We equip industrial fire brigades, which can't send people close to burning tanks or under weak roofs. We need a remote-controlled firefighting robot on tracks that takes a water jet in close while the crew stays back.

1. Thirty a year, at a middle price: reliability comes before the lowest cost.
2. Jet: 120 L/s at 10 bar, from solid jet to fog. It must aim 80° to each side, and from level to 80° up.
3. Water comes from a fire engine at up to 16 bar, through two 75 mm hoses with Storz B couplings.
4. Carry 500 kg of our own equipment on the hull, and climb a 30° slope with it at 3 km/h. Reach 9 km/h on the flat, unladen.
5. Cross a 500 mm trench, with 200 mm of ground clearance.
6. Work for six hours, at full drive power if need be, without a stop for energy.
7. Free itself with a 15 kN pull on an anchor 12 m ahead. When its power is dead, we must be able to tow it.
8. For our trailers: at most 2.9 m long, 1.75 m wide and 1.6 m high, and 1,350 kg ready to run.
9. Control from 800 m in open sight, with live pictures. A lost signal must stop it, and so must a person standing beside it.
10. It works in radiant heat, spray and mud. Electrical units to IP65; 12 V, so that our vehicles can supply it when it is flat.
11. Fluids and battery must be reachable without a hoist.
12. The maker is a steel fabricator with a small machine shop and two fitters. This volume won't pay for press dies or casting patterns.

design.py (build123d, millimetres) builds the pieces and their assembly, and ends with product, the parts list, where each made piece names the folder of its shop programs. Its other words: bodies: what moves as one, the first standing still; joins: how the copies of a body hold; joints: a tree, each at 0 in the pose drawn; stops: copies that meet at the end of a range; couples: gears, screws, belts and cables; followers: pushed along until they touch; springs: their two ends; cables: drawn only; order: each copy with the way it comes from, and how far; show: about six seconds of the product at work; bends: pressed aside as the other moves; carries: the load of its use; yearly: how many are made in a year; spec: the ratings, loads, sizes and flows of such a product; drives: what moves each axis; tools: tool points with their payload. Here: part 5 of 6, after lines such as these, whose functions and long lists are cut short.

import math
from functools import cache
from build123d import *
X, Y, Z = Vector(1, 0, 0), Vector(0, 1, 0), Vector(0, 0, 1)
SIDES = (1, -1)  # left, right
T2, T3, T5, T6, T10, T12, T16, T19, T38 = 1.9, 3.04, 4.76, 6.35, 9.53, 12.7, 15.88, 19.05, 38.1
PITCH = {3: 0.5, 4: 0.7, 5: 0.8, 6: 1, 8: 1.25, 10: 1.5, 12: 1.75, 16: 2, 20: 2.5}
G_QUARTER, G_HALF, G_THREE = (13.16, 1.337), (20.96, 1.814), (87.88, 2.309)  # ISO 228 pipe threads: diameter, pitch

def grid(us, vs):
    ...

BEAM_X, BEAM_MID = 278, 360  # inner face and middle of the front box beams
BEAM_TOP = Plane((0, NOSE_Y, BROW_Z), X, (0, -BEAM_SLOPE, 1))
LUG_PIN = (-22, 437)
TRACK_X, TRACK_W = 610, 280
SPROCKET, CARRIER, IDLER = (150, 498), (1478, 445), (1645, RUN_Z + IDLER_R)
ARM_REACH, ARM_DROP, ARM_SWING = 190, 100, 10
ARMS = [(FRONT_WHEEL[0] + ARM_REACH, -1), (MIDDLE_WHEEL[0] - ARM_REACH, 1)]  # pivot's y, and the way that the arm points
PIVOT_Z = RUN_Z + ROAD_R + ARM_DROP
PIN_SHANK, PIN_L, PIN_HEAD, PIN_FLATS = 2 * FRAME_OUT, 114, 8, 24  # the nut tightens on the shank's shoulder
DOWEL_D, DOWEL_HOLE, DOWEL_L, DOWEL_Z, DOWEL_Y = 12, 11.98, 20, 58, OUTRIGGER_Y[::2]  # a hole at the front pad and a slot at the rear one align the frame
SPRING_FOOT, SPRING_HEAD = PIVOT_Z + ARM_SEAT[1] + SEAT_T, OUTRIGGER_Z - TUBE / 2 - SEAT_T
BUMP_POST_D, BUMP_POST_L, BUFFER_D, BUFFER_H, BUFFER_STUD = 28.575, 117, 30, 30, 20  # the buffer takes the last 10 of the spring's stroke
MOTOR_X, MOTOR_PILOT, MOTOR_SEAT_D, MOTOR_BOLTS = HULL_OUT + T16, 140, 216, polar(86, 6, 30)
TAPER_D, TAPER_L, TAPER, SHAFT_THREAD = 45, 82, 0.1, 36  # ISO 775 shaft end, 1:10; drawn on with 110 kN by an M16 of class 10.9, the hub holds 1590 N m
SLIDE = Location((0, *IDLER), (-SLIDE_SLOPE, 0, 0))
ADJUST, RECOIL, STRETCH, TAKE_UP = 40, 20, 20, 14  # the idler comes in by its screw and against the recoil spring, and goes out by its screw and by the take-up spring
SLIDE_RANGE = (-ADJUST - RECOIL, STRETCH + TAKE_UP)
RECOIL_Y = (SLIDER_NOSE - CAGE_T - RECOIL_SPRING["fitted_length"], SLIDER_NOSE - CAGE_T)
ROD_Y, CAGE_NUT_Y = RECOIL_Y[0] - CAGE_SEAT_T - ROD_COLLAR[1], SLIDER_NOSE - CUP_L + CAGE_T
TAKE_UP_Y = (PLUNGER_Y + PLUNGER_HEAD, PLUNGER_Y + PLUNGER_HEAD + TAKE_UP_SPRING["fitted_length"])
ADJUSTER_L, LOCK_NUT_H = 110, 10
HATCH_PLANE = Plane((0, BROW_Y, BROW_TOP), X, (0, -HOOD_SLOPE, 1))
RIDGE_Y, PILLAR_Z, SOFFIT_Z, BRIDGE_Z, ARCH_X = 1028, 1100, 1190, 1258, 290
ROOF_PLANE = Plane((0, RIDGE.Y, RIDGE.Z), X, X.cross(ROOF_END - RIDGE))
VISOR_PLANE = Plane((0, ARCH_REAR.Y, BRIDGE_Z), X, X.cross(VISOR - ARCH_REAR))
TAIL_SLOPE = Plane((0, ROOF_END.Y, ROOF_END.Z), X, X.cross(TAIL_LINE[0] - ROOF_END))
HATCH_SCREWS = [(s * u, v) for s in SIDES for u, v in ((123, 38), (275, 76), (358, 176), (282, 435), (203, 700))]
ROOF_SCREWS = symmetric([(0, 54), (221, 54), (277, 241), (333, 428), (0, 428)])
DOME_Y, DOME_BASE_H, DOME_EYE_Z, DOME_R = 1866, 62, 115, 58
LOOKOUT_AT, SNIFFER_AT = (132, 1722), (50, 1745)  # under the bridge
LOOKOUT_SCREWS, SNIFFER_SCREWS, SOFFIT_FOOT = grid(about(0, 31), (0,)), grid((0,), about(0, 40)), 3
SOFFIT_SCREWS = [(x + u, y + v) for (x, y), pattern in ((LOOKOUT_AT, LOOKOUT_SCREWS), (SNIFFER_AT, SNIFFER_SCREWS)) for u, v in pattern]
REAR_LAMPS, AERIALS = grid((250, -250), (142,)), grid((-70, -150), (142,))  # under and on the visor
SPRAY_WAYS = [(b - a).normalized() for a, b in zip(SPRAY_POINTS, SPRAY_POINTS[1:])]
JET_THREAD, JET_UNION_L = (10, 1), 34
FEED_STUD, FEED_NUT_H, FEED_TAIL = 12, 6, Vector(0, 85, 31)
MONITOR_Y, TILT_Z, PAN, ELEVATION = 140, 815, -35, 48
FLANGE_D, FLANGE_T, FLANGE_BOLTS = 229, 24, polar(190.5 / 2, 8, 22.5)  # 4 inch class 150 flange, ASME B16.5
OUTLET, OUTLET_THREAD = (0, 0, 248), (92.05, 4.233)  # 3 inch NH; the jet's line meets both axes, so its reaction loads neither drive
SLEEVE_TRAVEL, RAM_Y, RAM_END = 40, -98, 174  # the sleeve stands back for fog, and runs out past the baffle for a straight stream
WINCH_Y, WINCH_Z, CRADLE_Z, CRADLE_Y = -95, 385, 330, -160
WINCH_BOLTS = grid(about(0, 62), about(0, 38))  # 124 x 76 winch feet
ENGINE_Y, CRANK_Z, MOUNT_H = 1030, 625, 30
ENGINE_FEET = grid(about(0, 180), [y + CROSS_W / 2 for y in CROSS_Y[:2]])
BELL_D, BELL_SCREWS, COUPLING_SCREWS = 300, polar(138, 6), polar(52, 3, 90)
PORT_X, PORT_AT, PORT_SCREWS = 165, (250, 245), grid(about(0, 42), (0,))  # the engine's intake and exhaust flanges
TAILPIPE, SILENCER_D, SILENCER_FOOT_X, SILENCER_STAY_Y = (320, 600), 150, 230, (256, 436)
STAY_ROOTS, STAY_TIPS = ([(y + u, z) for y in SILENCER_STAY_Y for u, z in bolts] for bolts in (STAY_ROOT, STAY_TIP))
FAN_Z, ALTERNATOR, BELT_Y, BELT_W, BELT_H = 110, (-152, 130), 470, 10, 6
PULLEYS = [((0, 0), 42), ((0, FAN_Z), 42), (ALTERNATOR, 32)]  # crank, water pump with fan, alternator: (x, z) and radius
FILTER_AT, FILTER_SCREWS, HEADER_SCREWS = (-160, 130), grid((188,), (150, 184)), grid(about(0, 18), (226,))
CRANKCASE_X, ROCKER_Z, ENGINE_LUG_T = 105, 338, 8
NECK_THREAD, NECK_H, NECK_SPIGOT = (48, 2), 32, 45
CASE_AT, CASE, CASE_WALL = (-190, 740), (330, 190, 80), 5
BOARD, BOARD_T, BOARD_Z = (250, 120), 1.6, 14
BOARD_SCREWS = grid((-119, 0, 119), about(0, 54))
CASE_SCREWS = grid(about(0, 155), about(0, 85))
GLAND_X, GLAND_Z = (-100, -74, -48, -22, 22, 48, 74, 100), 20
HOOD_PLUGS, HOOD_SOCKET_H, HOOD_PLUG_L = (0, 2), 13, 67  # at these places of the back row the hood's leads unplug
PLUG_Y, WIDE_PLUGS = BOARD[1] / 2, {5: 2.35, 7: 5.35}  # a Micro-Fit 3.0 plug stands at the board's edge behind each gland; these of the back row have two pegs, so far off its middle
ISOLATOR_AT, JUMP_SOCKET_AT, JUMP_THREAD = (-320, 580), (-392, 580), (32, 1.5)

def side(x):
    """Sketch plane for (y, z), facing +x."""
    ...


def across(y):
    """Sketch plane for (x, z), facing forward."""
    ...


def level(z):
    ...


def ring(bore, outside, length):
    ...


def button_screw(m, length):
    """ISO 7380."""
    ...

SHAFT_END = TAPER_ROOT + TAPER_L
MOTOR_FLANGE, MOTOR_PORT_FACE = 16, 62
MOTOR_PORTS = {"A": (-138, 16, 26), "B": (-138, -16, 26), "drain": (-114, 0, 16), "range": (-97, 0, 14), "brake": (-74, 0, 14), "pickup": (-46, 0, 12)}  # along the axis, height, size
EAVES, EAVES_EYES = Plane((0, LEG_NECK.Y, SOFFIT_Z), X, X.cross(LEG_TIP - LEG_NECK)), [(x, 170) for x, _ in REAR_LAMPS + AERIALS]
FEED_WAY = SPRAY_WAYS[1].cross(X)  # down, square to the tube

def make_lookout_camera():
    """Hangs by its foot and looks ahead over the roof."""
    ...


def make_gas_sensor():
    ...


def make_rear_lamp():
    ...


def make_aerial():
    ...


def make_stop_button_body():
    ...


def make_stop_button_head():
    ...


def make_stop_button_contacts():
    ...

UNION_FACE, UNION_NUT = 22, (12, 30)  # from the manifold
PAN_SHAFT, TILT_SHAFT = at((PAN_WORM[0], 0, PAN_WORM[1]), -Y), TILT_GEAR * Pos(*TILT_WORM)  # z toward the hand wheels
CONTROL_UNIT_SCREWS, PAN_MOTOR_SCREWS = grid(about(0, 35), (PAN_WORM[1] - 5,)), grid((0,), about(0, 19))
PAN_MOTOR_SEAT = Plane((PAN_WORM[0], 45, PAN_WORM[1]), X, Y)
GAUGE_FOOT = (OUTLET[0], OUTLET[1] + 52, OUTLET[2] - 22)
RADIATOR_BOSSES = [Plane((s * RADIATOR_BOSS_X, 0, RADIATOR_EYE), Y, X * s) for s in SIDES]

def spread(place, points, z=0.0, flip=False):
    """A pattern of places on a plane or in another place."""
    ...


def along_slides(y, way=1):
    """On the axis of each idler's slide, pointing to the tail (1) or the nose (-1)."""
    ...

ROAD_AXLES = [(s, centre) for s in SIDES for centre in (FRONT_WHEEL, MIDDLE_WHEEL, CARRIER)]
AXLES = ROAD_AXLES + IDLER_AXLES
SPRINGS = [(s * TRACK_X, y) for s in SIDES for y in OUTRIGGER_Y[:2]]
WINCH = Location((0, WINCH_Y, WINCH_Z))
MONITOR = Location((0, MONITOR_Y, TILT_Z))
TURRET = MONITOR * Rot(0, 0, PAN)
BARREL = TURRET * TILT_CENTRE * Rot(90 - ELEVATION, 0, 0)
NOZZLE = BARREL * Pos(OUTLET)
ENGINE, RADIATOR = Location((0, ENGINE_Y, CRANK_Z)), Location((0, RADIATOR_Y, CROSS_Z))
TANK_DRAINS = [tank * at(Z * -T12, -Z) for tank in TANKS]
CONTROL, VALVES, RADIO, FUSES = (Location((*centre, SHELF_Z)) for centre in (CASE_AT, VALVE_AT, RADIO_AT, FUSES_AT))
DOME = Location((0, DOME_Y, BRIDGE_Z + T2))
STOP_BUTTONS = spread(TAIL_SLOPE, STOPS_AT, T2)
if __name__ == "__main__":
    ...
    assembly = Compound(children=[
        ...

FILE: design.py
        *[place * button_screw(6, 10) for place in spread(level(SOFFIT_Z - SOFFIT_FOOT), SOFFIT_SCREWS, flip=True)],  # Soffit screw
        Location((*LOOKOUT_AT, SOFFIT_Z)) * make_lookout_camera(),  # Lookout camera-1
        Location((*SNIFFER_AT, SOFFIT_Z)) * make_gas_sensor(),  # Gas sensor-1
        *[place * make_rear_lamp() for place in spread(VISOR_PLANE, REAR_LAMPS)],  # Rear lamp
        *[place * button_screw(6, 10) for place in spread(VISOR_PLANE, REAR_LAMPS, T2)],  # Rear lamp screw
        *[place * make_aerial() for place in spread(VISOR_PLANE, AERIALS, T2)],  # Aerial
        *[place * ring(16, 24, 5) for place in spread(VISOR_PLANE, AERIALS, flip=True)],  # Aerial ring
        *[place * make_stop_button_body() for place in STOP_BUTTONS],  # Stop button body
        *[place * make_stop_button_head() for place in STOP_BUTTONS],  # Stop button head
        *[place * Pos(0, 0, -T2 - 6) * ring(22, 29, 6) for place in STOP_BUTTONS],  # Stop button ring
        *[place * make_stop_button_contacts() for place in STOP_BUTTONS],  # Stop button contacts
    ])


# ---------------------------------------------------------------- parts list

RED, YELLOW, BLACK = "#e8281a paint", "#ecd815 paint", "#1b1c20 paint"
S235, S355, DC01, STAINLESS, ALLOY = "mild steel S235", "structural steel S355", "steel DC01", "stainless steel 304", "aluminium 6061-T6"


def thread(male, size, start, end):
    d, pitch = size if isinstance(size, tuple) else (size, PITCH[size])
    return {"male": male, "d": d, "pitch": pitch, "from": list(start), "to": list(end)}


def taps(plane, centres, size, depth):
    """The threads of tapped holes that run from a plane, against its normal."""
    return [thread(False, size, plane.from_local_coords((u, v, 0)), plane.from_local_coords((u, v, -depth))) for u, v in centres]


def stud(size, start, end):
    return [thread(True, size, Z * start, Z * end)]


def bore(size, start, end):
    return [thread(False, size, Z * start, Z * end)]


def made(material, finish, names):
    return {name: {"folder": name.lower().replace(" ", "_"), "material": material, "finish": finish} for name in names.split(", ")}


def standard(size, names, finish="zinc steel"):
    """Screws are of class 8.8 or better. Those in tapped holes are set with medium threadlocker, which is no join here."""
    return {name: {"bought": size, "finish": finish} for name in names.split(", ")}


def unit(name, material, finish, grams, threads=None, **more):
    return {"bought": name, "material": material, "finish": finish, "grams": grams, **({"threads": threads} if threads else {}), **more}


MONITOR_UNIT = "electric fire monitor 12 V, 4 inch flange, 125 L/s at 16 bar, with a motor, a worm gearbox and a position sensor on each axis"
NOZZLE_UNIT = "electric master stream nozzle 12 V, 3 inch NH, jet to fog, with linear actuator"
WINCH_UNIT = "electric winch 15 kN with motor 12 V 1 kW, planetary gearbox 150:1 with brake and contactor, 15 m rope"
MOTOR_UNIT = "orbital hydraulic wheel motor 315 cm3, two speeds, 250 bar, with 45 mm 1:10 taper shaft, taper rollers, spring brake and speed pickup"
ENGINE_UNIT = "three-cylinder diesel engine 0.9 L, 15 kW at 3000 rpm, with starter, alternator 12 V 60 A, fan and V-belt, fuel feed pump, speed actuator and speed pickup"
PUMP_UNIT = "tandem axial piston pump 2 x 11 cm3, SAE B, 250 bar, with charge pump, relief valves, pilot-operated tow bypass and proportional coils 12 V"
DOME_UNIT = "pan and tilt dome camera 12 V 15 W, IP67, with two stepper motors and a slip ring"
LAMP_UNIT = "square LED work lamp 12 V 20 W, 16 LEDs, IP67, with bracket"
STOP_UNIT = "sealed vehicle emergency stop switch 12 V 10 A, 22 mm, twist release"
FILLER_UNIT = "flush fuel filler, six-hole flange 146, with angled 38 mm spout and vented quarter-turn cap"
SPRAY_VALVE_UNIT = "solenoid water valve 12 V 10 W, 16 bar, with G1/2 swivel nut, strainer and four outlets"
ISOLATOR_UNIT, AERIAL_UNIT = "battery isolator switch 12 V 300 A", "stub aerial, M16 panel mount"
SHACKLE_UNIT, CASE_UNIT = "bow shackle 2 t with screw pin", "die-cast enclosure 330 x 190 x 86, IP67, with lid and gasket"
IDLER_BEARING_UNIT = "deep groove ball bearing 6207-2RS C3, 35 x 72 x 17"
JUMP_UNIT, FEED_UNIT = "two-pole jump start and charging socket 12 V 250 A, panel mount M32, with cap", "block elbow with adjustable G1/4 stud, lock nut and hose fitting"
NECK_BORE = bore(NECK_THREAD, 0, -12)

PIECES = {
    **made(S355, BLACK, "Left hull half, Right hull half, Nose plate, Beam wall, Deck, Tail plate, Tail lug, Crossmember, Belly hatch, Winch cradle, Guard cheek, Guard channel, Guard apron, "
                        "Radiator bearer, Radiator stay, Silencer stay, Battery box, Drain guard"),
    **made(S235, BLACK, "Tank trough, Tank side, Tank saddle, Tank neck, Drain boss, Battery strap, Battery door, Shelf"),
    **made(S355, BLACK, "Frame plate, Outrigger, Outrigger pad, Idler guide, Tension block, Idler slider, Idler housing, Carrier post, Swing arm, Bump post, "
                        "Front skid, Rear skid, Skid bridge, Frame nut bar, Pivot boss, Spring seat, Bearing housing, Motor seat, Cover post, Pump plate, Winch doubler, Screw bar, Hose eye"),
    **made(S355, RED, "Beam end plate, Tow lug, Rail stay"),
    **made(S235, RED, "Beam lid, Cover rim, Front window rim, Middle window rim, Rear window rim, Conduit, Hatch cleat, Roof handle"),
    **made(DC01, RED, "Side cover, Hood top, Left hood side, Right hood side, Left shoulder, Right shoulder, Hood front, Hood brow, Brow floor, Hood tail, "
                      "Bridge arch, Bridge top, Bridge liner, Bridge back, Hatch, Roof hatch, Roof bow, Gill plate, Air duct, Duct floor"),
    **made(S235, YELLOW, "Left rail, Right rail, Rail post"),
    **made(STAINLESS, YELLOW, "Left spray tube, Right spray tube, Tube plug, Jet boss, Feed boss"),
    **made(STAINLESS, BLACK, "Riser flange, Riser stub"),
    **made(STAINLESS, "stainless steel", "Water main, Manifold front, Manifold box, Manifold back, Inlet nipple"),
    **made(ALLOY, BLACK, "Road wheel, Idler wheel, Hub cap, Flank cover"),
    **made("rubber NR", "black rubber", "Road tyre, Idler tyre"),
    **made(ALLOY, "#b8922a paint", "Guide flange"),
    **made("acetal (POM)", "black plastic", "Slider shoe"),
    **made("steel C45", "zinc steel", "Idler axle, Sprocket hub"),
    **made("alloy steel 42CrMo4", "zinc steel", "Frame pin, Axle"),
    **made(S355, "zinc steel", "Hub washer, Cage cup, Cage seat, Cage rod, Take up plunger"),
    **made("wear steel 450 HB", "#b8922a paint", "Sprocket disc"),
    **made("spring steel", BLACK, "Road spring, Recoil spring, Take up spring"),
    **made("FR4", "green", "Control board"),
    **standard("ISO7380 M6x10", "Hatch screw, Rear lamp screw, Soffit screw, Door screw"),
    **standard("ISO7380 M6x12", "Belly screw, Dome screw"),
    **standard("ISO7380 M6x16", "Flank screw, Shelf screw, Hood screw"),
    **standard("ISO7380 M8x10", "Blanking screw"),
    **standard("ISO7380 M8x16", "Side cover screw, Rail screw"),
    **standard("ISO7380 M8x20", "Rail post screw"),
    **standard("ISO10642 M5x12", "Shoe screw"),
    **standard("ISO4762 M3x8", "Board screw"),
    **standard("ISO4762 M5x16", "Control lid screw"),
    **standard("ISO4762 M5x55", "Monitor screw"),
    **standard("ISO4762 M6x10", "Beam lid screw, Tank screw, Strap screw"),
    **standard("ISO4762 M6x12", "Unit screw"),
    **standard("ISO4762 M8x20", "Fairlead screw"),
    **standard("ISO4762 M8x25", "End plate screw, Coupling screw, Pump plate screw"),
    **standard("ISO4762 M12x30", "Motor screw"),
    **standard("ISO4762 M12x50", "Hub cap screw"),
    **standard("ISO4762 M12x65", "Sprocket screw"),
    **standard("ISO4762 M16x50", "Hub screw"),  # class 10.9, tightened to 300 N m
    **standard("ISO4017 M8x12", "Stay foot bolt"),
    **standard("ISO4017 M8x16", "Winch bolt, Silencer bolt"),
    **standard("ISO4017 M8x20", "Port bolt, Filter bolt, Header bolt, Silencer stay bolt"),
    **standard("ISO4017 M8x25", "Release bolt"),
    **standard("ISO4017 M8x35", "Stay eye bolt"),
    **standard("ISO4017 M10x40", "Manifold bolt"),
    **standard("ISO4017 M10x16", "Engine bolt, Radiator bolt"),
    **standard("ISO4017 M10x20", "Skid bolt"),
    **standard("ISO4017 M12x35", "Frame bolt"),
    **standard("ISO4017 M12x25", "Cradle bolt"),
    **standard("ISO4017 M12x30", "Pump bolt"),
    **standard("ISO4017 M12x45", "Riser bolt"),
    **standard("ISO4017 M16x45", "Monitor bolt"),
    **standard(f"ISO4017 M20x{ADJUSTER_L}", "Tension screw"),
    **standard("ISO7040 M8", "Lamp nut, Fairlead nut, Release nut"),
    **standard("ISO7040 M10", "Mount nut, Manifold nut"),
    **standard("ISO7040 M12", "Riser nut"),
    **standard("ISO4035 M20", "Tension lock nut"),
    **standard("ISO7040 M16", "Pin nut, Cage nut"),
    **standard("ISO7089 M16", "Pin washer, Cage washer"),
    **standard(f"ISO2338 {DOWEL_D}x{DOWEL_L}", "Frame dowel", "steel"),
    **standard("CLINCH M6", "Hatch nut, Flank nut, Dome nut, Soffit nut, Shelf nut"),
    **standard("BEARING 6205", "Bearing inner ring, Bearing outer ring", "steel"),  # sealed on both sides, clearance C3
    "Idler bearing inner ring": unit(IDLER_BEARING_UNIT, "steel", "steel", 90),
    "Idler bearing outer ring": unit(IDLER_BEARING_UNIT, "steel", "steel", 200),
    **dict.fromkeys(("Lock washer", "Frame washer"), unit("wedge-lock washer pair M12, 13 x 19.5 x 2", "steel", "zinc steel", 3)),
    "Hub lock washer": unit("wedge-lock washer pair M16, 17 x 25.4 x 3.4", "steel", "zinc steel", 7),
    "Plunger circlip": unit("bore circlip DIN 472 42 x 1.75, groove 44.5 x 1.85", "spring steel", "blackened spring steel", 5.4, flexible=True),
    "Bump buffer": unit("rubber bump stop 30 x 30 M8, stud 20 mm", "rubber NR", "black rubber", 42, stud(8, 0, -BUFFER_STUD)),
    "Hood washer": unit("thick washer DIN7349 M6, 6.4 x 17 x 3", "steel", "zinc steel", 4.5),
    "Hood shim": unit("slotted shim 24 x 24 for M6, laminated, peeled to the gap", STAINLESS, "stainless steel", 11),
    "Bonded seal": unit("stainless bonded sealing washer G1/2", STAINLESS, "stainless steel", 4),  # ring and rubber lip as one
    "Feed seal": unit("stainless bonded sealing washer G1/4", STAINLESS, "stainless steel", 2.5),
    "Jet seal": unit("stainless bonded sealing washer M10", STAINLESS, "stainless steel", 1.2),
    "Stay bush": unit("rubber grommet mount 30 x 17 for a 20 hole, with steel sleeve for M8", "rubber EPDM", "black rubber", 16),
    "Stay washer": unit("large washer ISO 7093 M8, 8.4 x 24 x 2", "steel", "zinc steel", 6),
    "Pivot bush": unit("flanged sintered bush 20 x 26 x 25, flange 32 x 3", "sintered bronze", "bronze", 41),
    "Shaft key": unit("parallel key DIN6885 A 12 x 8 x 70, steel C45", "steel C45", "steel", 51),
    "Track": unit("rubber track belt 280 x 106 x 40 with aramid cord and two rows of guide teeth", "rubber", "black rubber", 45000),
    "Travel motor": unit(MOTOR_UNIT, "cast iron", BLACK, 19000),
    "Travel motor shaft": unit(MOTOR_UNIT, "steel", "steel", 2800, taps(level(SHAFT_END), [(0, 0)], 16, SHAFT_THREAD)),
    "Hull grommet": unit("rubber grommet 30 x 38", "rubber EPDM", "black rubber", 9),
    "Loom grommet": unit("rubber grommet 24 x 30", "rubber EPDM", "black rubber", 4),
    "Lamp grommet": unit("rubber grommet 7 x 11", "rubber EPDM", "black rubber", 1),
    "Hose grommet": unit("rubber grommet 16 x 22", "rubber EPDM", "black rubber", 2),
    "Shackle": unit(SHACKLE_UNIT, "steel", BLACK, 270, taps(side(-9), [(0, 0)], 16, 15)),
    "Shackle pin": unit(SHACKLE_UNIT, "steel", "#e8931a paint", 115, [thread(True, 16, X * -27, X * -8)]),
    "Lamp housing": unit(LAMP_UNIT, "aluminium", BLACK, 450),
    "Lamp lens": unit(LAMP_UNIT, "PC", "#d4d6de plastic", 50),
    "Lamp bracket": unit(LAMP_UNIT, STAINLESS, "stainless steel", 65, stud(8, 0, -14)),
    "Winch body": unit(WINCH_UNIT, "aluminium", BLACK, 7500, taps(Plane((0, 0, CRADLE_Z - WINCH_Z), X, -Z), WINCH_BOLTS, 8, 14)),
    "Winch drum": unit(WINCH_UNIT, "steel", "zinc steel", 2200),
    "Winch knob": unit(WINCH_UNIT, "PA6", "#c8302a plastic", 150),
    "Fairlead": unit("four-roller winch fairlead", "steel", "zinc steel", 1500),
    "Winch hook": unit("winch eye hook 2 t", "steel", "zinc steel", 160),
    "Pull strap": unit("winch hook strap, webbing band 25 mm", "fabric", "#e0344c fabric", 12),
    "Riser elbow": unit("butt-weld elbow 4 inch, short radius, schedule 10", STAINLESS, "stainless steel", 1330),
    "Pipe coupling": unit("grip pipe clamp coupling 114.3 mm, 16 bar, with EPDM sleeve", STAINLESS, "stainless steel", 1600),
    "Hose coupling": unit("Storz B hose coupling, G3 female, with non-return flap", "aluminium", "aluminium", 750, bore(G_THREE, 0, -20)),
    "Drain plug": unit("hexagon screw plug DIN910 G1/2", STAINLESS, "stainless steel", 70, stud(G_HALF, 0, -14)),
    "Valve nipple": unit("hexagon double nipple G1/2", STAINLESS, "stainless steel", 90, stud(G_HALF, 0, -10) + stud(G_HALF, 10, UNION_FACE)),
    "Valve nut": unit(SPRAY_VALVE_UNIT, "brass", "brass", 45, bore(G_HALF, UNION_NUT[0], UNION_FACE + 2)),
    "Spray valve": unit(SPRAY_VALVE_UNIT, "brass", "brass", 1100),
    "Flange gasket": unit("full-face flange gasket 4 inch class 150, EPDM", "rubber EPDM", "light grey rubber", 140),
    "Monitor base": unit(MONITOR_UNIT, "aluminium A356", RED, 5100, taps(across(-84), CONTROL_UNIT_SCREWS, 5, 13) + taps(PAN_MOTOR_SEAT, PAN_MOTOR_SCREWS, 5, 14)),
    "Monitor control unit": unit(MONITOR_UNIT, "PA6", "black plastic", 600),
    "Pan motor": unit(MONITOR_UNIT, "steel", "grey paint", 1000),
    "Pan worm": unit(MONITOR_UNIT, STAINLESS, "blackened steel", 310),
    **dict.fromkeys(("Pan worm wheel", "Tilt worm wheel"), unit(MONITOR_UNIT, "aluminium", "aluminium", 220)),
    **dict.fromkeys(("Pan key", "Tilt key"), unit(MONITOR_UNIT, STAINLESS, "stainless steel", 9)),
    **dict.fromkeys(("Pan inner race", "Tilt inner race"), unit(MONITOR_UNIT, "stainless steel 420", "stainless steel", 130)),
    **dict.fromkeys(("Pan outer race", "Tilt outer race"), unit(MONITOR_UNIT, "stainless steel 420", "stainless steel", 145)),
    **dict.fromkeys(("Pan seal", "Tilt seal"), unit(MONITOR_UNIT, "rubber EPDM", "black rubber", 5)),
    "Monitor turret": unit(MONITOR_UNIT, "aluminium A356", RED, 3300),
    "Tilt motor": unit(MONITOR_UNIT, "steel", "grey paint", 1000),
    "Tilt worm": unit(MONITOR_UNIT, STAINLESS, "blackened steel", 450),
    "Monitor cover": unit(MONITOR_UNIT, "ASA", "black plastic", 850),
    "Monitor outlet": unit(MONITOR_UNIT, "aluminium A356", RED, 3000,
                           [thread(True, OUTLET_THREAD, OUTLET, Vector(OUTLET) + Z * 24), thread(False, (9.73, 0.907), GAUGE_FOOT, Vector(GAUGE_FOOT) - Y * 9)]),
    "Pressure gauge": unit("pressure gauge 42, 0 to 25 bar, G1/8 below", STAINLESS, "stainless steel", 90, stud((9.73, 0.907), 0, -8)),
    "Nozzle body": unit(NOZZLE_UNIT, "aluminium", "#2c2b33 paint", 2300, bore(OUTLET_THREAD, 0, 24)),
    "Nozzle actuator": unit(NOZZLE_UNIT, "aluminium", BLACK, 700),
    "Nozzle sleeve": unit(NOZZLE_UNIT, "aluminium", "#2c2b33 paint", 2200),
    "Nozzle band": unit(NOZZLE_UNIT, "aluminium", "aluminium", 130),
    "Nozzle ram": unit(NOZZLE_UNIT, STAINLESS, "stainless steel", 70),
    "Engine mount": unit("rubber buffer mount 50 x 30 M10, stud 28 mm and tapped hole", "zinc steel and rubber", "black rubber", 152, stud(10, 0, -28) + bore(10, MOUNT_H, MOUNT_H - 9)),
    "Engine": unit(ENGINE_UNIT, "cast iron", "#59636e paint", 66000, taps(across(0), BELL_SCREWS, 8, 16) +
                   [t for x in (PORT_X, 16 - PORT_X) for t in taps(side(x), [(PORT_AT[0] + u, PORT_AT[1] + v) for u, v in PORT_SCREWS], 8, 16)] +
                   taps(side(16 - CRANKCASE_X), FILTER_SCREWS, 8, 16) + taps(level(ROCKER_Z), HEADER_SCREWS, 8, 16) + taps(side(CRANKCASE_X), STAY_ROOTS, 8, 16)),
    "Engine fan": unit(ENGINE_UNIT, "steel", "white paint", 1500),  # with its pulley and the water pump's shaft
    "Alternator pulley": unit(ENGINE_UNIT, "steel", "zinc steel", 400),
    "Fan belt": unit(ENGINE_UNIT, "rubber", "black rubber", 40),
    "Fuel filter": unit("diesel filter 10 micron with separator bowl and hand primer", "aluminium", "white paint", 700),
    "Header tank": unit("coolant header tank 1.3 L with 1 bar pressure cap", "PA6", "white plastic", 400),
    "Engine crank": unit(ENGINE_UNIT, "steel", "steel", 22000, taps(across(30), COUPLING_SCREWS, 8, 16)),
    "Pump coupling": unit("flexible flywheel coupling for an SAE B pump shaft", "steel", "blackened steel", 1100),
    "Pump": unit(PUMP_UNIT, "cast iron", "#27569c paint", 20000),
    "Pump shaft": unit(PUMP_UNIT, "steel", "steel", 3500),
    "Silencer": unit("exhaust silencer with spark arrester, bellows, two tapped feet and heat wrap for a 15 kW diesel", STAINLESS, "stainless steel", 6000,
                     taps(side(SILENCER_FOOT_X + 12), STAY_TIPS, 8, 12)),
    "Air cleaner": unit("dry air cleaner 5 inch with intake pipe", "PP", "black plastic", 1600),
    "Radiator": unit("combined radiator and oil cooler 500 x 500 with fan ring", "aluminium", "aluminium", 12000,
                     [thread(False, 10, (x, 0, 0), (x, 0, 14)) for x, _ in ENGINE_FEET[::2]] + [t for boss in RADIATOR_BOSSES for t in taps(boss, [(0, 0)], 8, 20)]),
    "Filler cap": unit("oil filler breather cap M48 x 2 with dipstick", "PA6", "yellow plastic", 70, NECK_BORE),
    "Filler elbow": unit("filler elbow M48 x 2 with 38 mm hose tail, breather and return nipples", "aluminium", "aluminium", 350, NECK_BORE),
    "Fuel filler": unit(FILLER_UNIT, "aluminium", BLACK, 450),
    "Fuel cap": unit(FILLER_UNIT, "aluminium", BLACK, 200),  # its bayonet is left out
    "Tank plug": unit("socket screw plug DIN908 G1/2", "steel", "zinc steel", 45, stud(G_HALF, 0, -14)),
    "Release pump": unit("hydraulic hand pump for brake release, 30 bar, with relief and reset knob", "aluminium", BLACK, 1400),
    "Return filter": unit("tank-top return oil filter 10 micron, M48 x 2", "aluminium", "white paint", 1200, NECK_BORE),
    "Fuel sender": unit("fuel level sender 10 to 180 ohm, M48 x 2", "aluminium", "aluminium", 200, NECK_BORE),
    "Suction union": unit("suction strainer union M48 x 2 with banjo hose tail", "steel", "zinc steel", 260, NECK_BORE),
    "Battery": unit("starter battery 12 V 60 Ah, size L2", "PP", "black plastic", 15000),
    "Battery fuse": unit("battery terminal clamp with 300 A and 80 A cube fuses and cover", "brass", "red plastic", 190),
    "Pole clamp": unit("battery terminal clamp with cover", "brass", "black plastic", 90),
    "Strap pad": unit("self-adhesive EPDM foam strip 150 x 40 x 6", "foam", "black rubber", 6),
    "Isolator": unit(ISOLATOR_UNIT, "PA6", "red plastic", 250, stud((22, 1.5), 0, 18)),
    "Isolator ring": unit(ISOLATOR_UNIT, "PA6", "black plastic", 4, bore((22, 1.5), 0, 6)),
    "Jump socket": unit(JUMP_UNIT, "PA6", "black plastic", 180, stud(JUMP_THREAD, 0, 18)),
    "Jump socket ring": unit(JUMP_UNIT, "PA6", "black plastic", 5, bore(JUMP_THREAD, 0, 7)),
    "Control case": unit(CASE_UNIT, "aluminium", "grey paint", 2000, taps(level(BOARD_Z), BOARD_SCREWS, 3, 8) + taps(level(CASE[2]), CASE_SCREWS, 5, 12) +
                         [t for y in (-CASE[1] / 2, CASE[1] / 2 - CASE_WALL) for t in taps(across(y), grid(GLAND_X, [GLAND_Z]), (16, 1.5), CASE_WALL)]),
    "Control lid": unit(CASE_UNIT, "aluminium", "grey paint", 700),
    "Cable gland": unit("dome-nut cord gland M16 x 1.5 for vehicle looms", "PA6", "light grey", 7, stud((16, 1.5), 0, -7)),  # body, seal and nut as one
    "Hood socket": unit("circular connector M12 L, 5 pins, panel, front mount, 63 V, 12 A", "brass", "nickel", 20, stud((16, 1.5), 0, -7) + bore((12, 1), HOOD_SOCKET_H, 4)),
    "Hood plug": unit("circular cable plug M12 L, 5 pins, straight, 63 V, 12 A", "PA6", "black plastic", 23, stud((12, 1), HOOD_SOCKET_H, 5)),
    "Valve block": unit("hydraulic valve block for brake release and speed range, with shuttle for a hand pump, two coils 12 V 14 W", "steel", "zinc steel", 4500),
    "Radio": unit("radio control receiver with two fail-safe stop relays (PL d) and video transmitter 12 V 12 W, 1000 m", "aluminium", "aluminium", 800),
    "Fuse box": unit("sealed fuse and relay box 12 V with plug-in blade fuses and 200 A winch breaker", "PA6", "black plastic", 800),
    "Spray jet": unit("full-cone spray jet M10 x 1", STAINLESS, "stainless steel", 30, stud(JET_THREAD, 0, -8)),
    "Jet union": unit("crimp hose end, female M10 x 1, for 8 mm hose, 25 bar", STAINLESS, "stainless steel", 35, bore(JET_THREAD, 0, 8)),
    "Feed elbow": unit(FEED_UNIT, STAINLESS, "stainless steel", 465, stud(G_QUARTER, FEED_NUT_H + 3, -FEED_STUD)),

    "Feed nut": unit(FEED_UNIT, STAINLESS, "stainless steel", 15, bore(G_QUARTER, 0, FEED_NUT_H)),
    "Dome base": unit(DOME_UNIT, "aluminium", BLACK, 900),
    "Dome head": unit(DOME_UNIT, "aluminium", BLACK, 600),
    "Dome eye": unit(DOME_UNIT, "aluminium", BLACK, 350),
    "Dome lens": unit(DOME_UNIT, "PC", "#7a2410 plastic", 8),
    "Lookout camera": unit("fixed camera 12 V 3 W, IP67, with two-hole foot", "aluminium", BLACK, 220),
    "Gas sensor": unit("gas and temperature sensor 12 V 2 W, CAN, with two-hole foot", "aluminium", "light grey paint", 260),
    "Rear lamp": unit("LED rear lamp with flasher 12 V 10 W, tapped M6", "aluminium", "white paint", 330, bore(6, 0, -12)),
    "Aerial": unit(AERIAL_UNIT, "ASA", "black plastic", 60, stud((16, 1.5), 0, -14)),
    "Aerial ring": unit(AERIAL_UNIT, "brass", "nickel", 10, bore((16, 1.5), 0, 5)),
    "Stop button body": unit(STOP_UNIT, "PA6", "yellow plastic", 14, stud((22, 1.5), -0.5, -13)),
    "Stop button head": unit(STOP_UNIT, "PA6", "red plastic", 14),
    "Stop button ring": unit(STOP_UNIT, "PA6", "grey plastic", 4, bore((22, 1.5), 0, 6)),
    "Stop button contacts": unit(STOP_UNIT, "PA6", "grey plastic", 28),
}
PIECES["Tension block"]["threads"] = bore(20, 0, T19)
PIECES["Frame pin"]["threads"] = stud(16, PIN_SHANK + 4, PIN_L)
PIECES["Cage rod"]["threads"] = stud(16, CAGE_NUT_Y - ROD_Y + 6.5, CAGE_NUT_Y - ROD_Y + 25)
PIECES["Outer guide flange"] = {**PIECES["Guide flange"], "finish": BLACK}


# ---------------------------------------------------------------- bodies, joints, joins and order

BODIES, JOINS, JOINTS, STOPS, COUPLES, FOLLOWERS, SPRUNG, DRIVES = {"frame": ["Left hull half-1"]}, [], [], [], [], [], [], []


def one(name, k=0):
    return f"{name}-{k + 1}"


def some(name, count, k=0):
    """The copies of the k-th set of so many."""
    return [one(name, count * k + n) for n in range(count)]


def firsts(names):
    return [one(name) for name in names.split(", ")]


def join(how, copy, *others):
    JOINS.extend([other, copy, how] for other in others)


def joint(name, kind, on, copies, point, axis, **more):
    BODIES[name] = list(copies)
    JOINTS.append({"name": name, "type": kind, "on": on, "moves": name, "at": list(point), "axis": list(axis), **more})


def drive(name, fixed, moving, rated, peak, speed, brake=True):
    DRIVES.append({"joint": name, "by": [fixed, moving], "rated": rated, "peak": peak, "speed": speed, "brake": brake})


def put(copies, *moves):
    """A step of the order; the moves lead from the place outward."""
    step = {"put": [copies] if isinstance(copies, str) else list(copies)}
    if len(moves) == 1:
        return {**step, "from": list(moves[0].normalized()), "travel": round(moves[0].length)}
    return {**step, "path": [list(move) for move in moves]} if moves else step


def group(name, steps, *moves):
    return [{"group": name, "steps": steps}, put("@" + name, *moves)]


def outward(name, count, travel, *more):
    """The left set from the left, and the right set from the right."""
    return [put(some(name, count, k), X * s * travel, *more) for k, s in enumerate(SIDES)]


def way_of(place, axis=Z):
    return (place * Pos(axis)).position - place.position


def wheel_set(name, k, on, hand):
    """Axle k with its bearings and twin wheels; gives the steps before the belt goes on, and those after."""
    s, centre = AXLES[k]
    kind, axle, bearing, n = ("Road", "Axle", "Bearing", k) if k < len(ROAD_AXLES) else ("Idler", "Idler axle", "Idler bearing", k - len(ROAD_AXLES))
    caps, locks, screws = (some(piece, 2, k) for piece in ("Hub cap", "Lock washer", "Hub cap screw"))
    inner, outer, wheels, tyres = (some(piece, 2, n) for piece in (f"{bearing} inner ring", f"{bearing} outer ring", f"{kind} wheel", f"{kind} tyre"))
    joint(name, "hinge", on, [one(axle, n), *inner, *wheels, *tyres, *caps, *locks, *screws], (s * TRACK_X, *centre), X)
    BODIES[on] += outer
    join("press", one(axle, n), *inner)
    for dish, band in zip(wheels, tyres):
        join("overmould", dish, band)  # vulcanised onto the blasted rim
    COUPLES.append({"follows": name, "drive": f"{hand} track", "between": [tyres[0], one("Sprocket disc", 1 - s)], "belt": one("Track", SIDES.index(s))})  # the belt runs too
    bearings = [put([inner[1], outer[1]], X * -s * 200), put(one(axle, n), X * s * 300), put([inner[0], outer[0]], X * s * 200)]
    outboard, inboard = ([*group(f"{name} {e + 1}", [put(wheels[e]), put(tyres[e], out)], out), *(put(pair[e], out) for pair in (caps, locks, screws))]
                         for e, out in enumerate(X * s * way * 200 for way in SIDES))
    return bearings + inboard, outboard


def tensioner(k):
    """Screw, caged springs and slider of side k; gives the steps that fit them."""
    hand, out, aft = ("left", "right")[k], X * SIDES[k] * 400, way_of(SLIDE, Y)
    screw, lock, seat, bar, spring, cup, washer, cage_nut, slider, housing = (one(name, k) for name in (
        "Tension screw", "Tension lock nut", "Cage seat", "Cage rod", "Recoil spring", "Cage cup", "Cage washer", "Cage nut", "Idler slider", "Idler housing"))
    plunger, inner_spring, clip = (one(name, k) for name in ("Take up plunger", "Take up spring", "Plunger circlip"))
    shoes, adjuster, take_up, slide = some("Slider shoe", 2, k), f"{hand} adjuster", f"{hand} take up", f"{hand} tensioner"
    foot, head, crown, floor = (along_slides(y)[k].position for y in RECOIL_Y + TAKE_UP_Y)
    slack, home = (360 * travel / PITCH[20] for travel in (-ADJUST, STRETCH))
    joint(adjuster, "screw", "frame", [screw, plunger], foot, aft, pitch=PITCH[20], range=[slack, home])  # the plunger only lies on the screw's tip
    joint(take_up, "slide", adjuster, [bar, seat, clip, washer, cage_nut], crown, aft, range=[0, TAKE_UP], holds_by="load")  # the belt holds it in
    joint(slide, "slide", "frame", [slider, housing, *shoes, *some("Shoe screw", 4, k), cup], head, aft, range=list(SLIDE_RANGE))
    STOPS.extend([{"joint": adjuster, "at": home, "between": [screw, lock]}, {"joint": take_up, "at": 0, "between": [bar, plunger]}, {"joint": take_up, "at": TAKE_UP, "between": [clip, plunger]},
                  *({"joint": slide, "at": end, "between": [slider, one("Frame pin", 5 * k + 4)]} for end in SLIDE_RANGE)])
    FOLLOWERS.append({"joint": slide, "between": [cup, washer], "toward": 1})
    SPRUNG.extend([{"copy": spring, "from": [take_up, list(foot)], "to": [slide, list(head)]}, {"copy": inner_spring, "from": [adjuster, list(crown)], "to": [take_up, list(floor)]}])
    join("weld", slider, housing)
    cage = [put(bar), put(inner_spring, aft * -200), put(plunger, aft * -200), put(clip, aft * -30),
            put(seat, aft * 250), put(spring, aft * 250), put(cup, aft * 100), put(washer, aft * 100), put(cage_nut, aft * 100)]  # both ends are closed in a press
    lining = [put(copies, way_of(SLIDE) * s * 50) for n, s in enumerate(SIDES) for copies in (shoes[n], some("Shoe screw", 2, 2 * k + n))]
    return [*group(f"{hand} cage", cage, out), *group(f"{hand} screw", [put(screw), put(lock, aft * 120)], aft * -85, out),
            *group(f"{hand} slider", [put(slider), put(housing, out), *lining], aft * 250)]


def track_unit(k):
    """The frame of side k is built on the bench with its arms, idler and inner wheels. The endless belt goes on from the side, and the outer wheels follow it."""
    s, hand = SIDES[k], ("left", "right")[k]
    x, out, down = s * TRACK_X, X * s * 400, Z * -300
    (outer, inner), tubes, pads, dowels = some("Frame plate", 2, k), some("Outrigger", 3, k), some("Outrigger pad", 3, k), some("Frame dowel", 2, k)
    guide, end, post, bridge, runner = (one(name, k) for name in ("Idler guide", "Tension block", "Carrier post", "Skid bridge", "Rear skid"))
    seats, bumps, pins, housings = some("Spring seat", 2, 2 + k), some("Bump post", 2, k), some("Frame pin", 5, k), some("Bearing housing", 3, k)
    for plate in (inner, outer):
        join("weld", plate, *tubes, guide, bridge, runner)  # MIG, as all welds on hull and frames
    for a, b in (*zip(tubes, pads), *zip(tubes, seats), *zip(seats, bumps), (guide, end), (guide, post), (post, housings[2])):
        join("weld", a, b)
    join("weld", outer, *some("Cover post", 5, k))
    for pad, dowel in zip(pads[::2], dowels):
        join("press", pad, dowel)
    steps = [put(inner), put(tubes, out), put(seats, down), put(bumps, down), put([guide, bridge], out), put(end, out), put(post, out), put(outer, out), put(runner, down), put(pads, -out),
             put(some("Cover post", 5, k), out), put(housings[2], out), put(dowels, -out), put(some("Bump buffer", 2, k), down), *tensioner(k)]
    for n, ((y, way), where) in enumerate(zip(ARMS, ("front", "middle"))):
        name, a = f"{hand} {where} arm", 2 * k + n
        arm, boss, seat, spring, bushes = one("Swing arm", a), one("Pivot boss", a), one("Spring seat", a), one("Road spring", a), some("Pivot bush", 2, a)
        joint(name, "hinge", "frame", [arm, boss, seat, housings[n], *bushes], (x, y, PIVOT_Z), X * way, range=[0, ARM_SWING])
        STOPS.extend({"joint": name, "at": angle, "between": [arm, pins[2 + n]]} for angle in (0, ARM_SWING))
        SPRUNG.append({"copy": spring, "from": [name, [*SPRINGS[a], SPRING_FOOT]], "to": ["frame", [*SPRINGS[a], SPRING_HEAD]]})
        join("weld", arm, boss, seat, housings[n])
        join("press", boss, *bushes)
        steps += [put(spring, down), *group(name, [put(arm), put([boss, housings[n]], out), put(seat, Z * 100), put(bushes[0], out), put(bushes[1], -out)], down)]
    steps += [put(pins, out), put(some("Pin washer", 5, k), -out), put(some("Pin nut", 5, k), -out), put(one("Front skid", k), down), put(some("Skid bolt", 2, k), down)]
    last = [put(one("Track", k), out), put(one("Sprocket disc", 2 * k), out), put(one("Outer guide flange", k), out), put(some("Sprocket screw", 4, 2 * k), out)]
    for where, axle, on in (("front wheel", 3 * k, f"{hand} front arm"), ("middle wheel", 3 * k + 1, f"{hand} middle arm"), ("carrier", 3 * k + 2, "frame"), ("idler", 6 + k, f"{hand} tensioner")):
        before, after = wheel_set(f"{hand} {where}", axle, on, hand)
        steps += before
        last += after
    return [*group(f"{hand} track unit", steps, out), put(some("Frame washer", 12, k), out), put(some("Frame bolt", 12, k), out), *last]


def final_drive(k):
    s, hand = SIDES[k], ("left", "right")[k]
    out, discs, flanges, screws = X * s * 400, some("Sprocket disc", 2, k), [one("Outer guide flange", k), one("Guide flange", k)], some("Sprocket screw", 8, k)
    motor, shaft, key, hub, washer, lock, screw = (one(name, k) for name in ("Travel motor", "Travel motor shaft", "Shaft key", "Sprocket hub", "Hub washer", "Hub lock washer", "Hub screw"))
    joint(f"{hand} track", "hinge", "frame", [shaft, key, hub, *discs, *flanges, *screws, washer, lock, screw], (s * TRACK_X, *SPROCKET), X)
    drive(f"{hand} track", motor, shaft, 760, 1060, 1060)  # torque of the low range at 180 and 250 bar, the pumps at part stroke; speed of the high range
    sprocket = [put(hub), put(discs[1], -out), put(flanges[1], -out), put(screws[4:], -out)]
    return [put([motor, shaft], out), put(some("Motor screw", 6, k), out), put(key, Y * 20, out), *group(f"{hand} sprocket", sprocket, out), put(washer, out), put(lock, out), put(screw, out)]


def side_cover(k):
    rims, out = [one(name, k) for name in ("Cover rim", "Front window rim", "Middle window rim", "Rear window rim")], X * SIDES[k] * 100
    join("weld", one("Side cover", k), *rims)
    return [*group(f"side cover {k + 1}", [put(one("Side cover", k)), put(rims, -out)], out), put(some("Side cover screw", 5, k), out)]


def hull():
    *halves, nose, deck, doubler, tail, member, box = firsts("Left hull half, Right hull half, Nose plate, Deck, Winch doubler, Tail plate, Radiator bearer, Battery box")
    walls, members = some("Beam wall", 2), some("Crossmember", 2)
    join("weld", *halves)
    for k, half in enumerate(halves):
        join("weld", half, nose, walls[k], tail, *members, member, one("Motor seat", k), one("Hose eye", k), one("Drain guard", k), *some("Frame nut bar", 6, k))
        join("weld", one("Tail lug", k), half, tail)
    join("weld", nose, deck, doubler, *walls, *some("Screw bar", 4))
    join("weld", deck, doubler, *walls)
    join("weld", box, halves[1], tail, member)
    return [put(halves[0]), put(halves[1], X * -50), put(some("Drain guard", 2), Z * -50), put([*members, box, *some("Frame nut bar", 12)], Z * 500), put(member, Z * 500),
            put(tail, Y * 50), put(some("Tail lug", 2), Y * 50), *outward("Motor seat", 1, 50),
            *group("nose", [put(nose), put([doubler, *some("Screw bar", 4)], Y * 450), put(walls, Y * 450), put(deck, Z * 300)], Y * -450),
            put(some("Hose eye", 2), Z * 300), put("Hull grommet-1", Z * 250), put("Hull grommet-2", Y * -50), put(some("Hull grommet", 2, 1), Y * -30, Z * 300),
            put(some("Blanking screw", 4), Y * -50), put(some("Blanking screw", 2, 2), Z * 250),
            put("Release pump-1", Y * 150), put(some("Release bolt", 2), Y * 150), put(some("Release nut", 2), Y * -40, Z * 450)]


def water_main():
    flange, elbow, stub, coupling, main, front, box, back = firsts("Riser flange, Riser elbow, Riser stub, Pipe coupling, Water main, Manifold front, Manifold box, Manifold back")
    join("weld", elbow, flange, stub)  # TIG, as all welds on the water main
    join("weld", front, main, box)
    join("weld", back, box, *some("Inlet nipple", 2))
    join("clamp", coupling, stub, main)
    return [*group("riser", [put(flange), put(elbow, Z * -100), put(stub, Y * 150)], Z * 450), put(some("Riser bolt", 4), Z * 250), put(some("Riser nut", 4), Z * -30, Y * 450, Z * 500),
            put(coupling, Y * 250, Z * 450),
            *group("main", [put(box), put(back, Y * 50), put(some("Inlet nipple", 2), Y * 50), put(front, Y * -50), put(main, Y * -50)], Y * 1600),
            put(some("Manifold bolt", 4), Y * 150), put(some("Manifold nut", 4), Y * -25, Z * 450), put("Bonded seal-1", Y * 200), put([*some("Hose coupling", 2), "Drain plug-1"], Y * 200),
            put("Bonded seal-2", X * 30, Z * 400), put("Valve nipple-1", X * 30, Z * 400), put(firsts("Spray valve, Valve nut"), X * 40, Z * 400)]


def tank(k):
    trough, saddle, necks, inward = one("Tank trough", k), one("Tank saddle", k), some("Tank neck", 3, k), X * SIDES[k] * -80
    join("weld", trough, saddle, one("Tank side", k), necks[2], one("Drain boss", k))
    join("weld", saddle, one("Tank side", k), *necks[:2])
    steps = [put(trough), put(saddle, Z * 400), put(one("Tank side", k), -inward), put(necks[:2], Z * 80), put(necks[2], inward), put(one("Drain boss", k), Z * -50),
             put(one("Suction union", k), inward), put(firsts(("Filler cap, Return filter", "Fuel sender, Filler elbow")[k]), Z * 80)]
    return [*group(f"tank {k + 1}", steps, Z * 500), put(some("Tank screw", 4, k), Z * 550), put(one("Bonded seal", 2 + k), Z * -100), put(one("Tank plug", k), Z * -100)]


def power_pack():
    pack = [put(firsts("Engine, Engine crank, Engine fan, Alternator pulley, Fan belt")), put("Fuel filter-1", X * -150), put(some("Filter bolt", 2), X * -150),
            put("Header tank-1", Z * 100), put(some("Header bolt", 2), Z * 150), put("Pump coupling-1", Y * -100), put(some("Coupling screw", 3), Y * -100), put("Pump plate-1", Y * -100),
            put(some("Pump plate screw", 6), Y * -100), put(firsts("Pump, Pump shaft"), Y * -100), put(some("Pump bolt", 2), Y * -35, Z * 400)]
    bolts = some("Engine bolt", 4)
    joint("engine", "hinge", "frame", [*firsts("Engine crank, Pump coupling, Pump shaft"), *some("Coupling screw", 3)], ENGINE.position, Y)
    for name, copy, ((x, z), _) in zip(("fan", "alternator"), firsts("Engine fan, Alternator pulley"), PULLEYS[1:]):
        joint(name, "hinge", "frame", [copy], ENGINE.position + (x, BELT_Y, z), Y)
        COUPLES.append({"follows": name, "drive": "engine", "between": [copy, "Engine crank-1"], "belt": "Fan belt-1"})
    drive("engine", "Engine-1", "Engine crank-1", 48, 55, 18000, False)
    stays = []
    for k, out in enumerate(X * s * 40 for s in SIDES):
        stays += [*group(f"radiator stay {k + 1}", [put(one("Radiator stay", k)), put(one("Stay bush", k), out)], Z * 400), put(one("Stay washer", k), out, Z * 200), put(one("Stay eye bolt", k), out, Z * 200)]
    return [put(some("Engine mount", 4), Z * 300), put(some("Mount nut", 4), Z * -40, Y * 80, Z * 350),
            *tank(0), *tank(1), *group("power pack", pack, Z * 500), put(bolts[:2], Z * 30, X * -60, Z * 600), put(bolts[2:], Z * 600),
            put("Radiator-1", Y * 60, Z * 600), put(some("Radiator bolt", 2), Z * -25, Y * 80, Z * 700),
            put(some("Silencer stay", 2), X * 100, Z * 600), put(some("Silencer stay bolt", 4), X * 200, Z * 600),
            put("Silencer-1", Y * -50, X * 10, Z * 600), put(some("Silencer bolt", 4), X * -25, Z * 600), put("Air cleaner-1", X * -20, Z * 300), *outward("Port bolt", 2, 30, Z * 300),
            put(firsts("Isolator, Jump socket"), Y * -60, Z * 500), put(firsts("Isolator ring, Jump socket ring"), Y * 200), *stays, put(some("Stay foot bolt", 4), Y * -30, Z * 400)]


def battery():
    """It goes in last, through its door, with its clamps on."""
    aft = Y * 450
    join("glue", "Battery strap-1", "Strap pad-1")
    join("clamp", "Battery-1", *firsts("Battery fuse, Pole clamp"))
    return [*group("battery", [put("Battery-1"), put(firsts("Battery fuse, Pole clamp"), Z * 50)], aft), *group("strap", [put("Battery strap-1"), put("Strap pad-1", Z * -250)], aft),
            put(some("Strap screw", 2), Z * 30, aft), put("Battery door-1", aft), put(some("Door screw", 4), aft)]


def controls():
    glands = some("Cable gland", 14)
    box = [put("Control case-1"), put("Control board-1", Z * 120), put(some("Board screw", 6), Z * 120), put([*glands[:6], *some("Hood socket", 2)], Y * 50), put(glands[6:], Y * -50),
           put("Control lid-1", Z * 50), put(some("Control lid screw", 4), Z * 50)]
    nuts = some("Shelf nut", 16)
    join("press", "Shelf-1", *nuts)
    shelf = [put("Shelf-1"), *outward("Shelf nut", 3, -30, Z * -100), put(nuts[6:], Z * -200), *group("control box", box, Z * 100),
             put(firsts("Valve block, Radio, Fuse box"), Z * 200), put(some("Unit screw", 10), Z * 200)]
    return [*group("shelf", shelf, Z * 500), *outward("Shelf screw", 3, 400)]


def monitor():
    base, turret, outlet = firsts("Monitor base, Monitor turret, Monitor outlet")
    joint("pan", "hinge", "frame", [turret, *firsts("Pan worm wheel, Pan key, Pan inner race, Tilt motor, Monitor cover, Tilt outer race, Tilt seal")], MONITOR.position, Z, range=[-90 - PAN, 90 - PAN])
    # The controller's lowest elevation goes by the pan from straight ahead: -6 over guard and beams, -30 in the gaps between them (40 to 50),
    # 0 from 70 to 82, where the nozzle passes ahead of the lamps, and +24 beyond, over them. The range is the monitor's own
    joint("tilt", "hinge", "pan", [outlet, *firsts("Tilt worm wheel, Tilt key, Tilt inner race, Pressure gauge, Nozzle body, Nozzle actuator")], BARREL.position, way_of(TURRET, -X),
          range=[-30 - ELEVATION, 90 - ELEVATION])
    joint("pattern", "slide", "tilt", firsts("Nozzle sleeve, Nozzle band, Nozzle ram"), NOZZLE.position, way_of(NOZZLE), range=[0, SLEEVE_TRAVEL])
    for name, on, place in (("pan", "frame", MONITOR * PAN_SHAFT), ("tilt", "pan", TURRET * TILT_SHAFT)):
        worm = one(f"{name.title()} worm")
        joint(f"{name} worm", "hinge", on, [worm], place.position, way_of(place))
        COUPLES.append({"follows": f"{name} worm", "drive": name, "ratio": 86, "between": [worm, one(f"{name.title()} worm wheel")], "unit": True})
    drive("pan", "Pan motor-1", "Pan worm-1", 60, 150, 24)
    drive("tilt", "Tilt motor-1", "Tilt worm-1", 140, 300, 10)  # weight asks 40, seal and race about 30 more under the full jet; the worm locks itself
    drive("pattern", "Nozzle actuator-1", "Nozzle ram-1", 500, 900, 6)
    parts = [one(name) for name, piece in PIECES.items() if piece.get("bought") == MONITOR_UNIT]
    bolts = [put([one("Monitor bolt", k) for k, (x, _) in enumerate(FLANGE_BOLTS) if x * s > 0], Z * 46, X * s * 150, Y * -700) for s in SIDES]
    for seat, fitted in ((base, "Pan outer race"), (turret, "Pan worm wheel, Pan inner race, Tilt outer race"), (outlet, "Tilt worm wheel, Tilt inner race")):
        join("press", seat, *firsts(fitted))  # as the unit is sold
    steps = [put(parts), put(some("Monitor screw", 2), Y * -300), put(some("Monitor screw", 2, 1), Y * 300)]
    return [put("Flange gasket-1", Z * 600), *group("monitor", steps, Z * 600), *bolts,
            put(firsts("Nozzle body, Nozzle actuator, Nozzle sleeve, Nozzle band, Nozzle ram"), way_of(NOZZLE) * 200), put("Pressure gauge-1", way_of(BARREL, Y) * 300)]


def winch():
    cradle, channel, apron, body, drum, hook = firsts("Winch cradle, Guard channel, Guard apron, Winch body, Winch drum, Winch hook")
    cheeks = some("Guard cheek", 2)
    for cheek in cheeks:
        join("weld", cheek, cradle, channel, apron)
    join("linked", hook, "Fairlead-1")  # it hangs on the rope, and is only hooked over the lower roller
    join("tie", hook, "Pull strap-1")  # a sewn loop through the eye
    joint("winch", "hinge", "frame", [drum], WINCH.position, X)  # the rope and the free-spool knob stand still
    drive("winch", body, drum, 300, 420, 120)
    steps = [put(cradle), *outward("Guard cheek", 1, 50), put(channel, Y * -100), put(apron, Y * -300)]
    return [*group("nose guard", steps, Y * -200), put(some("Cradle bolt", 4), Y * -80, X * 800),
            put("Fairlead-1", Y * -100), put(some("Fairlead screw", 2), Y * -150), put(some("Fairlead nut", 2), Y * 20, X * 800),
            put([body, drum, "Winch knob-1"], X * 800), put(some("Winch bolt", 4), Z * -100), put(hook, Z * 14, Y * -200), {"put": ["Pull strap-1"], "in_place": "threaded"}]


def beam_fittings(k):
    plate, lug, shackle, pin, lid = (one(name, k) for name in ("Beam end plate", "Tow lug", "Shackle", "Shackle pin", "Beam lid"))
    join("weld", plate, lug)
    joint(("left shackle", "right shackle")[k], "hinge", "frame", [shackle, pin], (SIDES[k] * BEAM_MID, *LUG_PIN), X, slack=True)
    up = BEAM_TOP.z_dir
    lamp = [put(lid), put(one("Lamp grommet", k), up * 50), put([one(name, k) for name in ("Lamp housing", "Lamp lens", "Lamp bracket")], up * 100), put(one("Lamp nut", k), up * -100)]
    return [*group(f"end plate {k + 1}", [put(plate), put(lug, Y * -50), put(shackle, Z * -150), put(pin, X * 150)], Y * -300), put(some("End plate screw", 4, k), Y * -300),
            *group(f"lamp {k + 1}", lamp, up * 700), put(some("Beam lid screw", 4, k), up * 30)]


def rail(k):
    hand, out = ("Left", "Right")[k], X * SIDES[k] * 250
    plate, tube, posts, plugs = one(f"{hand} rail"), one(f"{hand} spray tube"), some("Rail post", 3, k), some("Tube plug", 2, k)
    join("weld", plate, tube, posts[0])  # stitched, with 309L filler on the stainless tube
    join("weld", tube, *plugs, *some("Jet boss", 4, k), one("Feed boss", k))
    steps = [put(tube), put(plugs[0], SPRAY_WAYS[0] * -50), put(plugs[1], SPRAY_WAYS[1] * 50), put(some("Jet boss", 4, k), out), put(one("Feed boss", k), FEED_WAY * 50),
             put(plate, Z * 300), put(posts, -out), put(some("Rail screw", 2, k), out), put(some("Jet seal", 4, k), out), put(some("Spray jet", 4, k), out),
             put(one("Feed seal", k), FEED_WAY * 150), put([one("Feed elbow", k), one("Feed nut", k)], FEED_WAY * 150)]
    return [*group(f"{hand.lower()} rail", steps, out), put(some("Rail post screw", 3, k), out * -0.2, Z * -400)]


def hood():
    top, front, brow, floor, tail, arch, deck, liner, back, conduit = firsts("Hood top, Hood front, Hood brow, Brow floor, Hood tail, Bridge arch, Bridge top, Bridge liner, Bridge back, Conduit")
    walls, shoulders, sides = firsts("Left hood side, Right hood side"), firsts("Left shoulder, Right shoulder"), []
    hatch_screws = len(HATCH_SCREWS + ROOF_SCREWS)
    for k, (wall, shoulder) in enumerate(zip(walls, shoulders)):  # open corners, TIG welded and ground flush
        stays, nuts, out = some("Rail stay", 2, k), some("Flank nut", 6, k), X * SIDES[k] * 300
        join("weld", wall, shoulder, top, front, tail, arch, deck, back, *stays)
        join("weld", shoulder, top, one("Gill plate", k))
        join("press", wall, *nuts)
        sides += [*group(f"shoulder {k + 1}", [put(shoulder), put(one("Gill plate", k), -out)], out), *group(f"hood side {k + 1}", [put(wall), put([*nuts, *stays], -out)], out)]
    join("weld", top, front, brow, tail, conduit, liner, *some("Roof bow", 2), "Roof handle-1")
    join("weld", "Air duct-1", tail, "Duct floor-1")
    join("weld", brow, front, floor)
    join("weld", arch, deck, liner)
    join("weld", liner, conduit)
    for sheet, name, count in ((top, "Hatch nut", hatch_screws), (deck, "Dome nut", 4), (liner, "Soffit nut", 4)):
        join("press", sheet, *some(name, count))
    joint("camera pan", "hinge", "frame", ["Dome head-1"], DOME.position, Z)
    joint("camera tilt", "hinge", "camera pan", firsts("Dome eye, Dome lens"), DOME.position + Z * DOME_EYE_Z, -X, range=[-90, 90])
    drive("camera pan", "Dome base-1", "Dome head-1", 1, 2, 60)
    drive("camera tilt", "Dome head-1", "Dome eye-1", 1, 2, 40)
    slope, roof, aft, visor = HATCH_PLANE.z_dir * 500, ROOF_PLANE.z_dir * 500, TAIL_SLOPE.z_dir, VISOR_PLANE.z_dir * 100
    for k, name in enumerate(("stop button", "right stop button")):
        head = one("Stop button head", k)
        joint(name, "slide", "frame", [head], STOP_BUTTONS[k].position, -aft, range=[0, 5], holds_by=[head, one("Stop button body", k)])
    steps = [put(top), put(some("Hatch nut", hatch_screws)[:len(HATCH_SCREWS)], -slope), put([*some("Hatch nut", hatch_screws)[len(HATCH_SCREWS):], *some("Roof bow", 2)], -roof), put("Roof handle-1", roof),
             *group("liner", [put(liner), put(some("Soffit nut", 4), Z * 50)], Y * 450), put(conduit, Z * 250), put(arch, Vector(0, -200, 300)),
             *sides, put(front, Z * -300), put(brow, Y * -100), put(floor, Z * -200),
             *group("tail", [put("Air duct-1"), put("Duct floor-1", Z * -50), put(tail, Y * 200)], Y * 400),
             put(back, Y * 350), *group("bridge top", [put(deck), put(some("Dome nut", 4), Z * -50)], Z * 100),
             put(some("Loom grommet", 4), ROOF_PLANE.y_dir * 30, Z * -650), put(some("Loom grommet", 4, 1), EAVES.z_dir * -30, Y * 300),
             *outward("Hose grommet", 1, 50), *rail(0), *rail(1),
             put(["Spray jet-9", "Spray jet-10"], Y * -200), put(some("Jet union", 2), Y * 100, Z * -400),
             put(firsts("Dome base, Dome head, Dome eye, Dome lens"), Z * 100), put(some("Dome screw", 4), Z * 250), put(firsts("Lookout camera, Gas sensor"), Z * -15, Y * 500),
             put(some("Soffit screw", 4), Z * -75, Y * 500), put(some("Aerial", 2), visor), put(some("Aerial ring", 2), visor * -0.4, Y * 200),
             put(some("Rear lamp", 2), -visor, Y * 200), put(some("Rear lamp screw", 2), visor * 3),
             put([*some("Stop button body", 2), *some("Stop button head", 2)], aft * 40, Y * 400), put(some("Stop button ring", 2), aft * -16, Y * -250, Z * -600),
             put(some("Stop button contacts", 2), aft * -16, Y * -250, Z * -600),
             put("Flank cover-1", X * 50), put(firsts("Fuel filler, Fuel cap"), Vector(-10, 7, 0), X * -24, Vector(-3, 3, 0), Vector(-40, 40, 24), X * -100), *outward("Flank screw", 6, 50)]
    screws = [put(some(name, 3, k), way) for k, way in enumerate((X * 30, X * -30, Y * 400, Y * -30)) for name in ("Hood washer", "Hood screw")]
    join("weld", "Hatch-1", "Hatch cleat-1")
    return [*group("hood", steps, Z * 700), *screws, put(some("Hood shim", 9), Z * -55),  # the hood is lifted by a sling through its two hatchways
            put(some("Hood plug", 2), Y * 15, Z * 100, Vector(150, -150, 0), slope), *group("hatch", [put("Hatch-1"), put("Hatch cleat-1", -slope)], slope),
            put(some("Hatch screw", len(HATCH_SCREWS)), slope), put("Roof hatch-1", roof), put(some("Hatch screw", hatch_screws)[len(HATCH_SCREWS):], roof)]


ORDER = [*hull(), *winch(), *water_main(), *final_drive(0), *final_drive(1), *track_unit(0), *track_unit(1),
         *power_pack(), *controls(), *hood(), *beam_fittings(0), *beam_fittings(1), *monitor(), *side_cover(0), *side_cover(1),
         put(some("Belly hatch", 2), Z * -300), put(some("Belly screw", 8), Z * -300), *battery()]


# ---------------------------------------------------------------- leads and hoses

HOSE, LEAD, PLUS, BRAID = "black rubber", "black plastic", "red plastic", "stainless steel"
BEND_DIAMETERS = 4.5


def run(d, finish, *corners, body="frame"):
    """A lead or hose: straight from corner to corner, and bent round each."""
    points = [Vector(corner) for corner in corners]
    legs = [b - a for a, b in zip(points, points[1:])]
    bends = [0, *(math.tan(math.radians(a.get_angle(b) / 2)) for a, b in zip(legs, legs[1:])), 0]
    room = [(leg.length - 1) / max(a + b, 1e-6) for leg, a, b in zip(legs, bends, bends[1:])]
    setbacks = [0, *(bend * min(BEND_DIAMETERS * d, a, b) for bend, a, b in zip(bends[1:], room, room[1:])), 0]
    ways = [leg.normalized() for leg in legs]
    return {"d": d, "finish": finish, "through": [[body, list(p), list(way)] for k, way in enumerate(ways) for p in (points[k] + way * setbacks[k], points[k + 1] - way * setbacks[k + 1])]}


def coiled(d, radius, turns, bodies, *points):
    """A spring lead from one body to the next, wound about a line through points of the turret."""
    line, steps, through = Edge.make_spline([spot(TURRET, p) for p in points]), 4 * turns, []

    def wound(share):
        swell = math.sin(math.pi / 2 * min(1, 7 * share, 7 - 7 * share)) ** 2
        return line @ share + (line % share).cross(Vector(1, 0, 1)).normalized().rotate(Axis((0, 0, 0), line % share), 360 * turns * share) * radius * swell

    for k in range(steps + 1):
        way = wound(min(k + 0.05, steps) / steps) - wound(max(k - 0.05, 0) / steps)
        through.append([bodies[2 * k > steps], list(wound(k / steps)), list(way.normalized())])
    return {"d": d, "finish": LEAD, "through": through}


def spot(place, point=(0, 0, 0)):
    return (place * Pos(point)).position


def leaving(place, point, way, length):
    """A port, and the first corner straight out of it."""
    return spot(place, point), spot(place, Vector(point) + way * length)


def gland(row, k, length):
    """From a plug of the control board out through its gland; row is -1 at the front and 1 at the back."""
    return leaving(CONTROL, (GLAND_X[k], row * PLUG_Y, GLAND_Z), Y * row, length)


def motor_port(s, name, high=0, length=85):
    return leaving(Location((s * MOTOR_X, *SPROCKET)), (s * MOTOR_PORTS[name][0], MOTOR_PORT_FACE, high), Y, length)
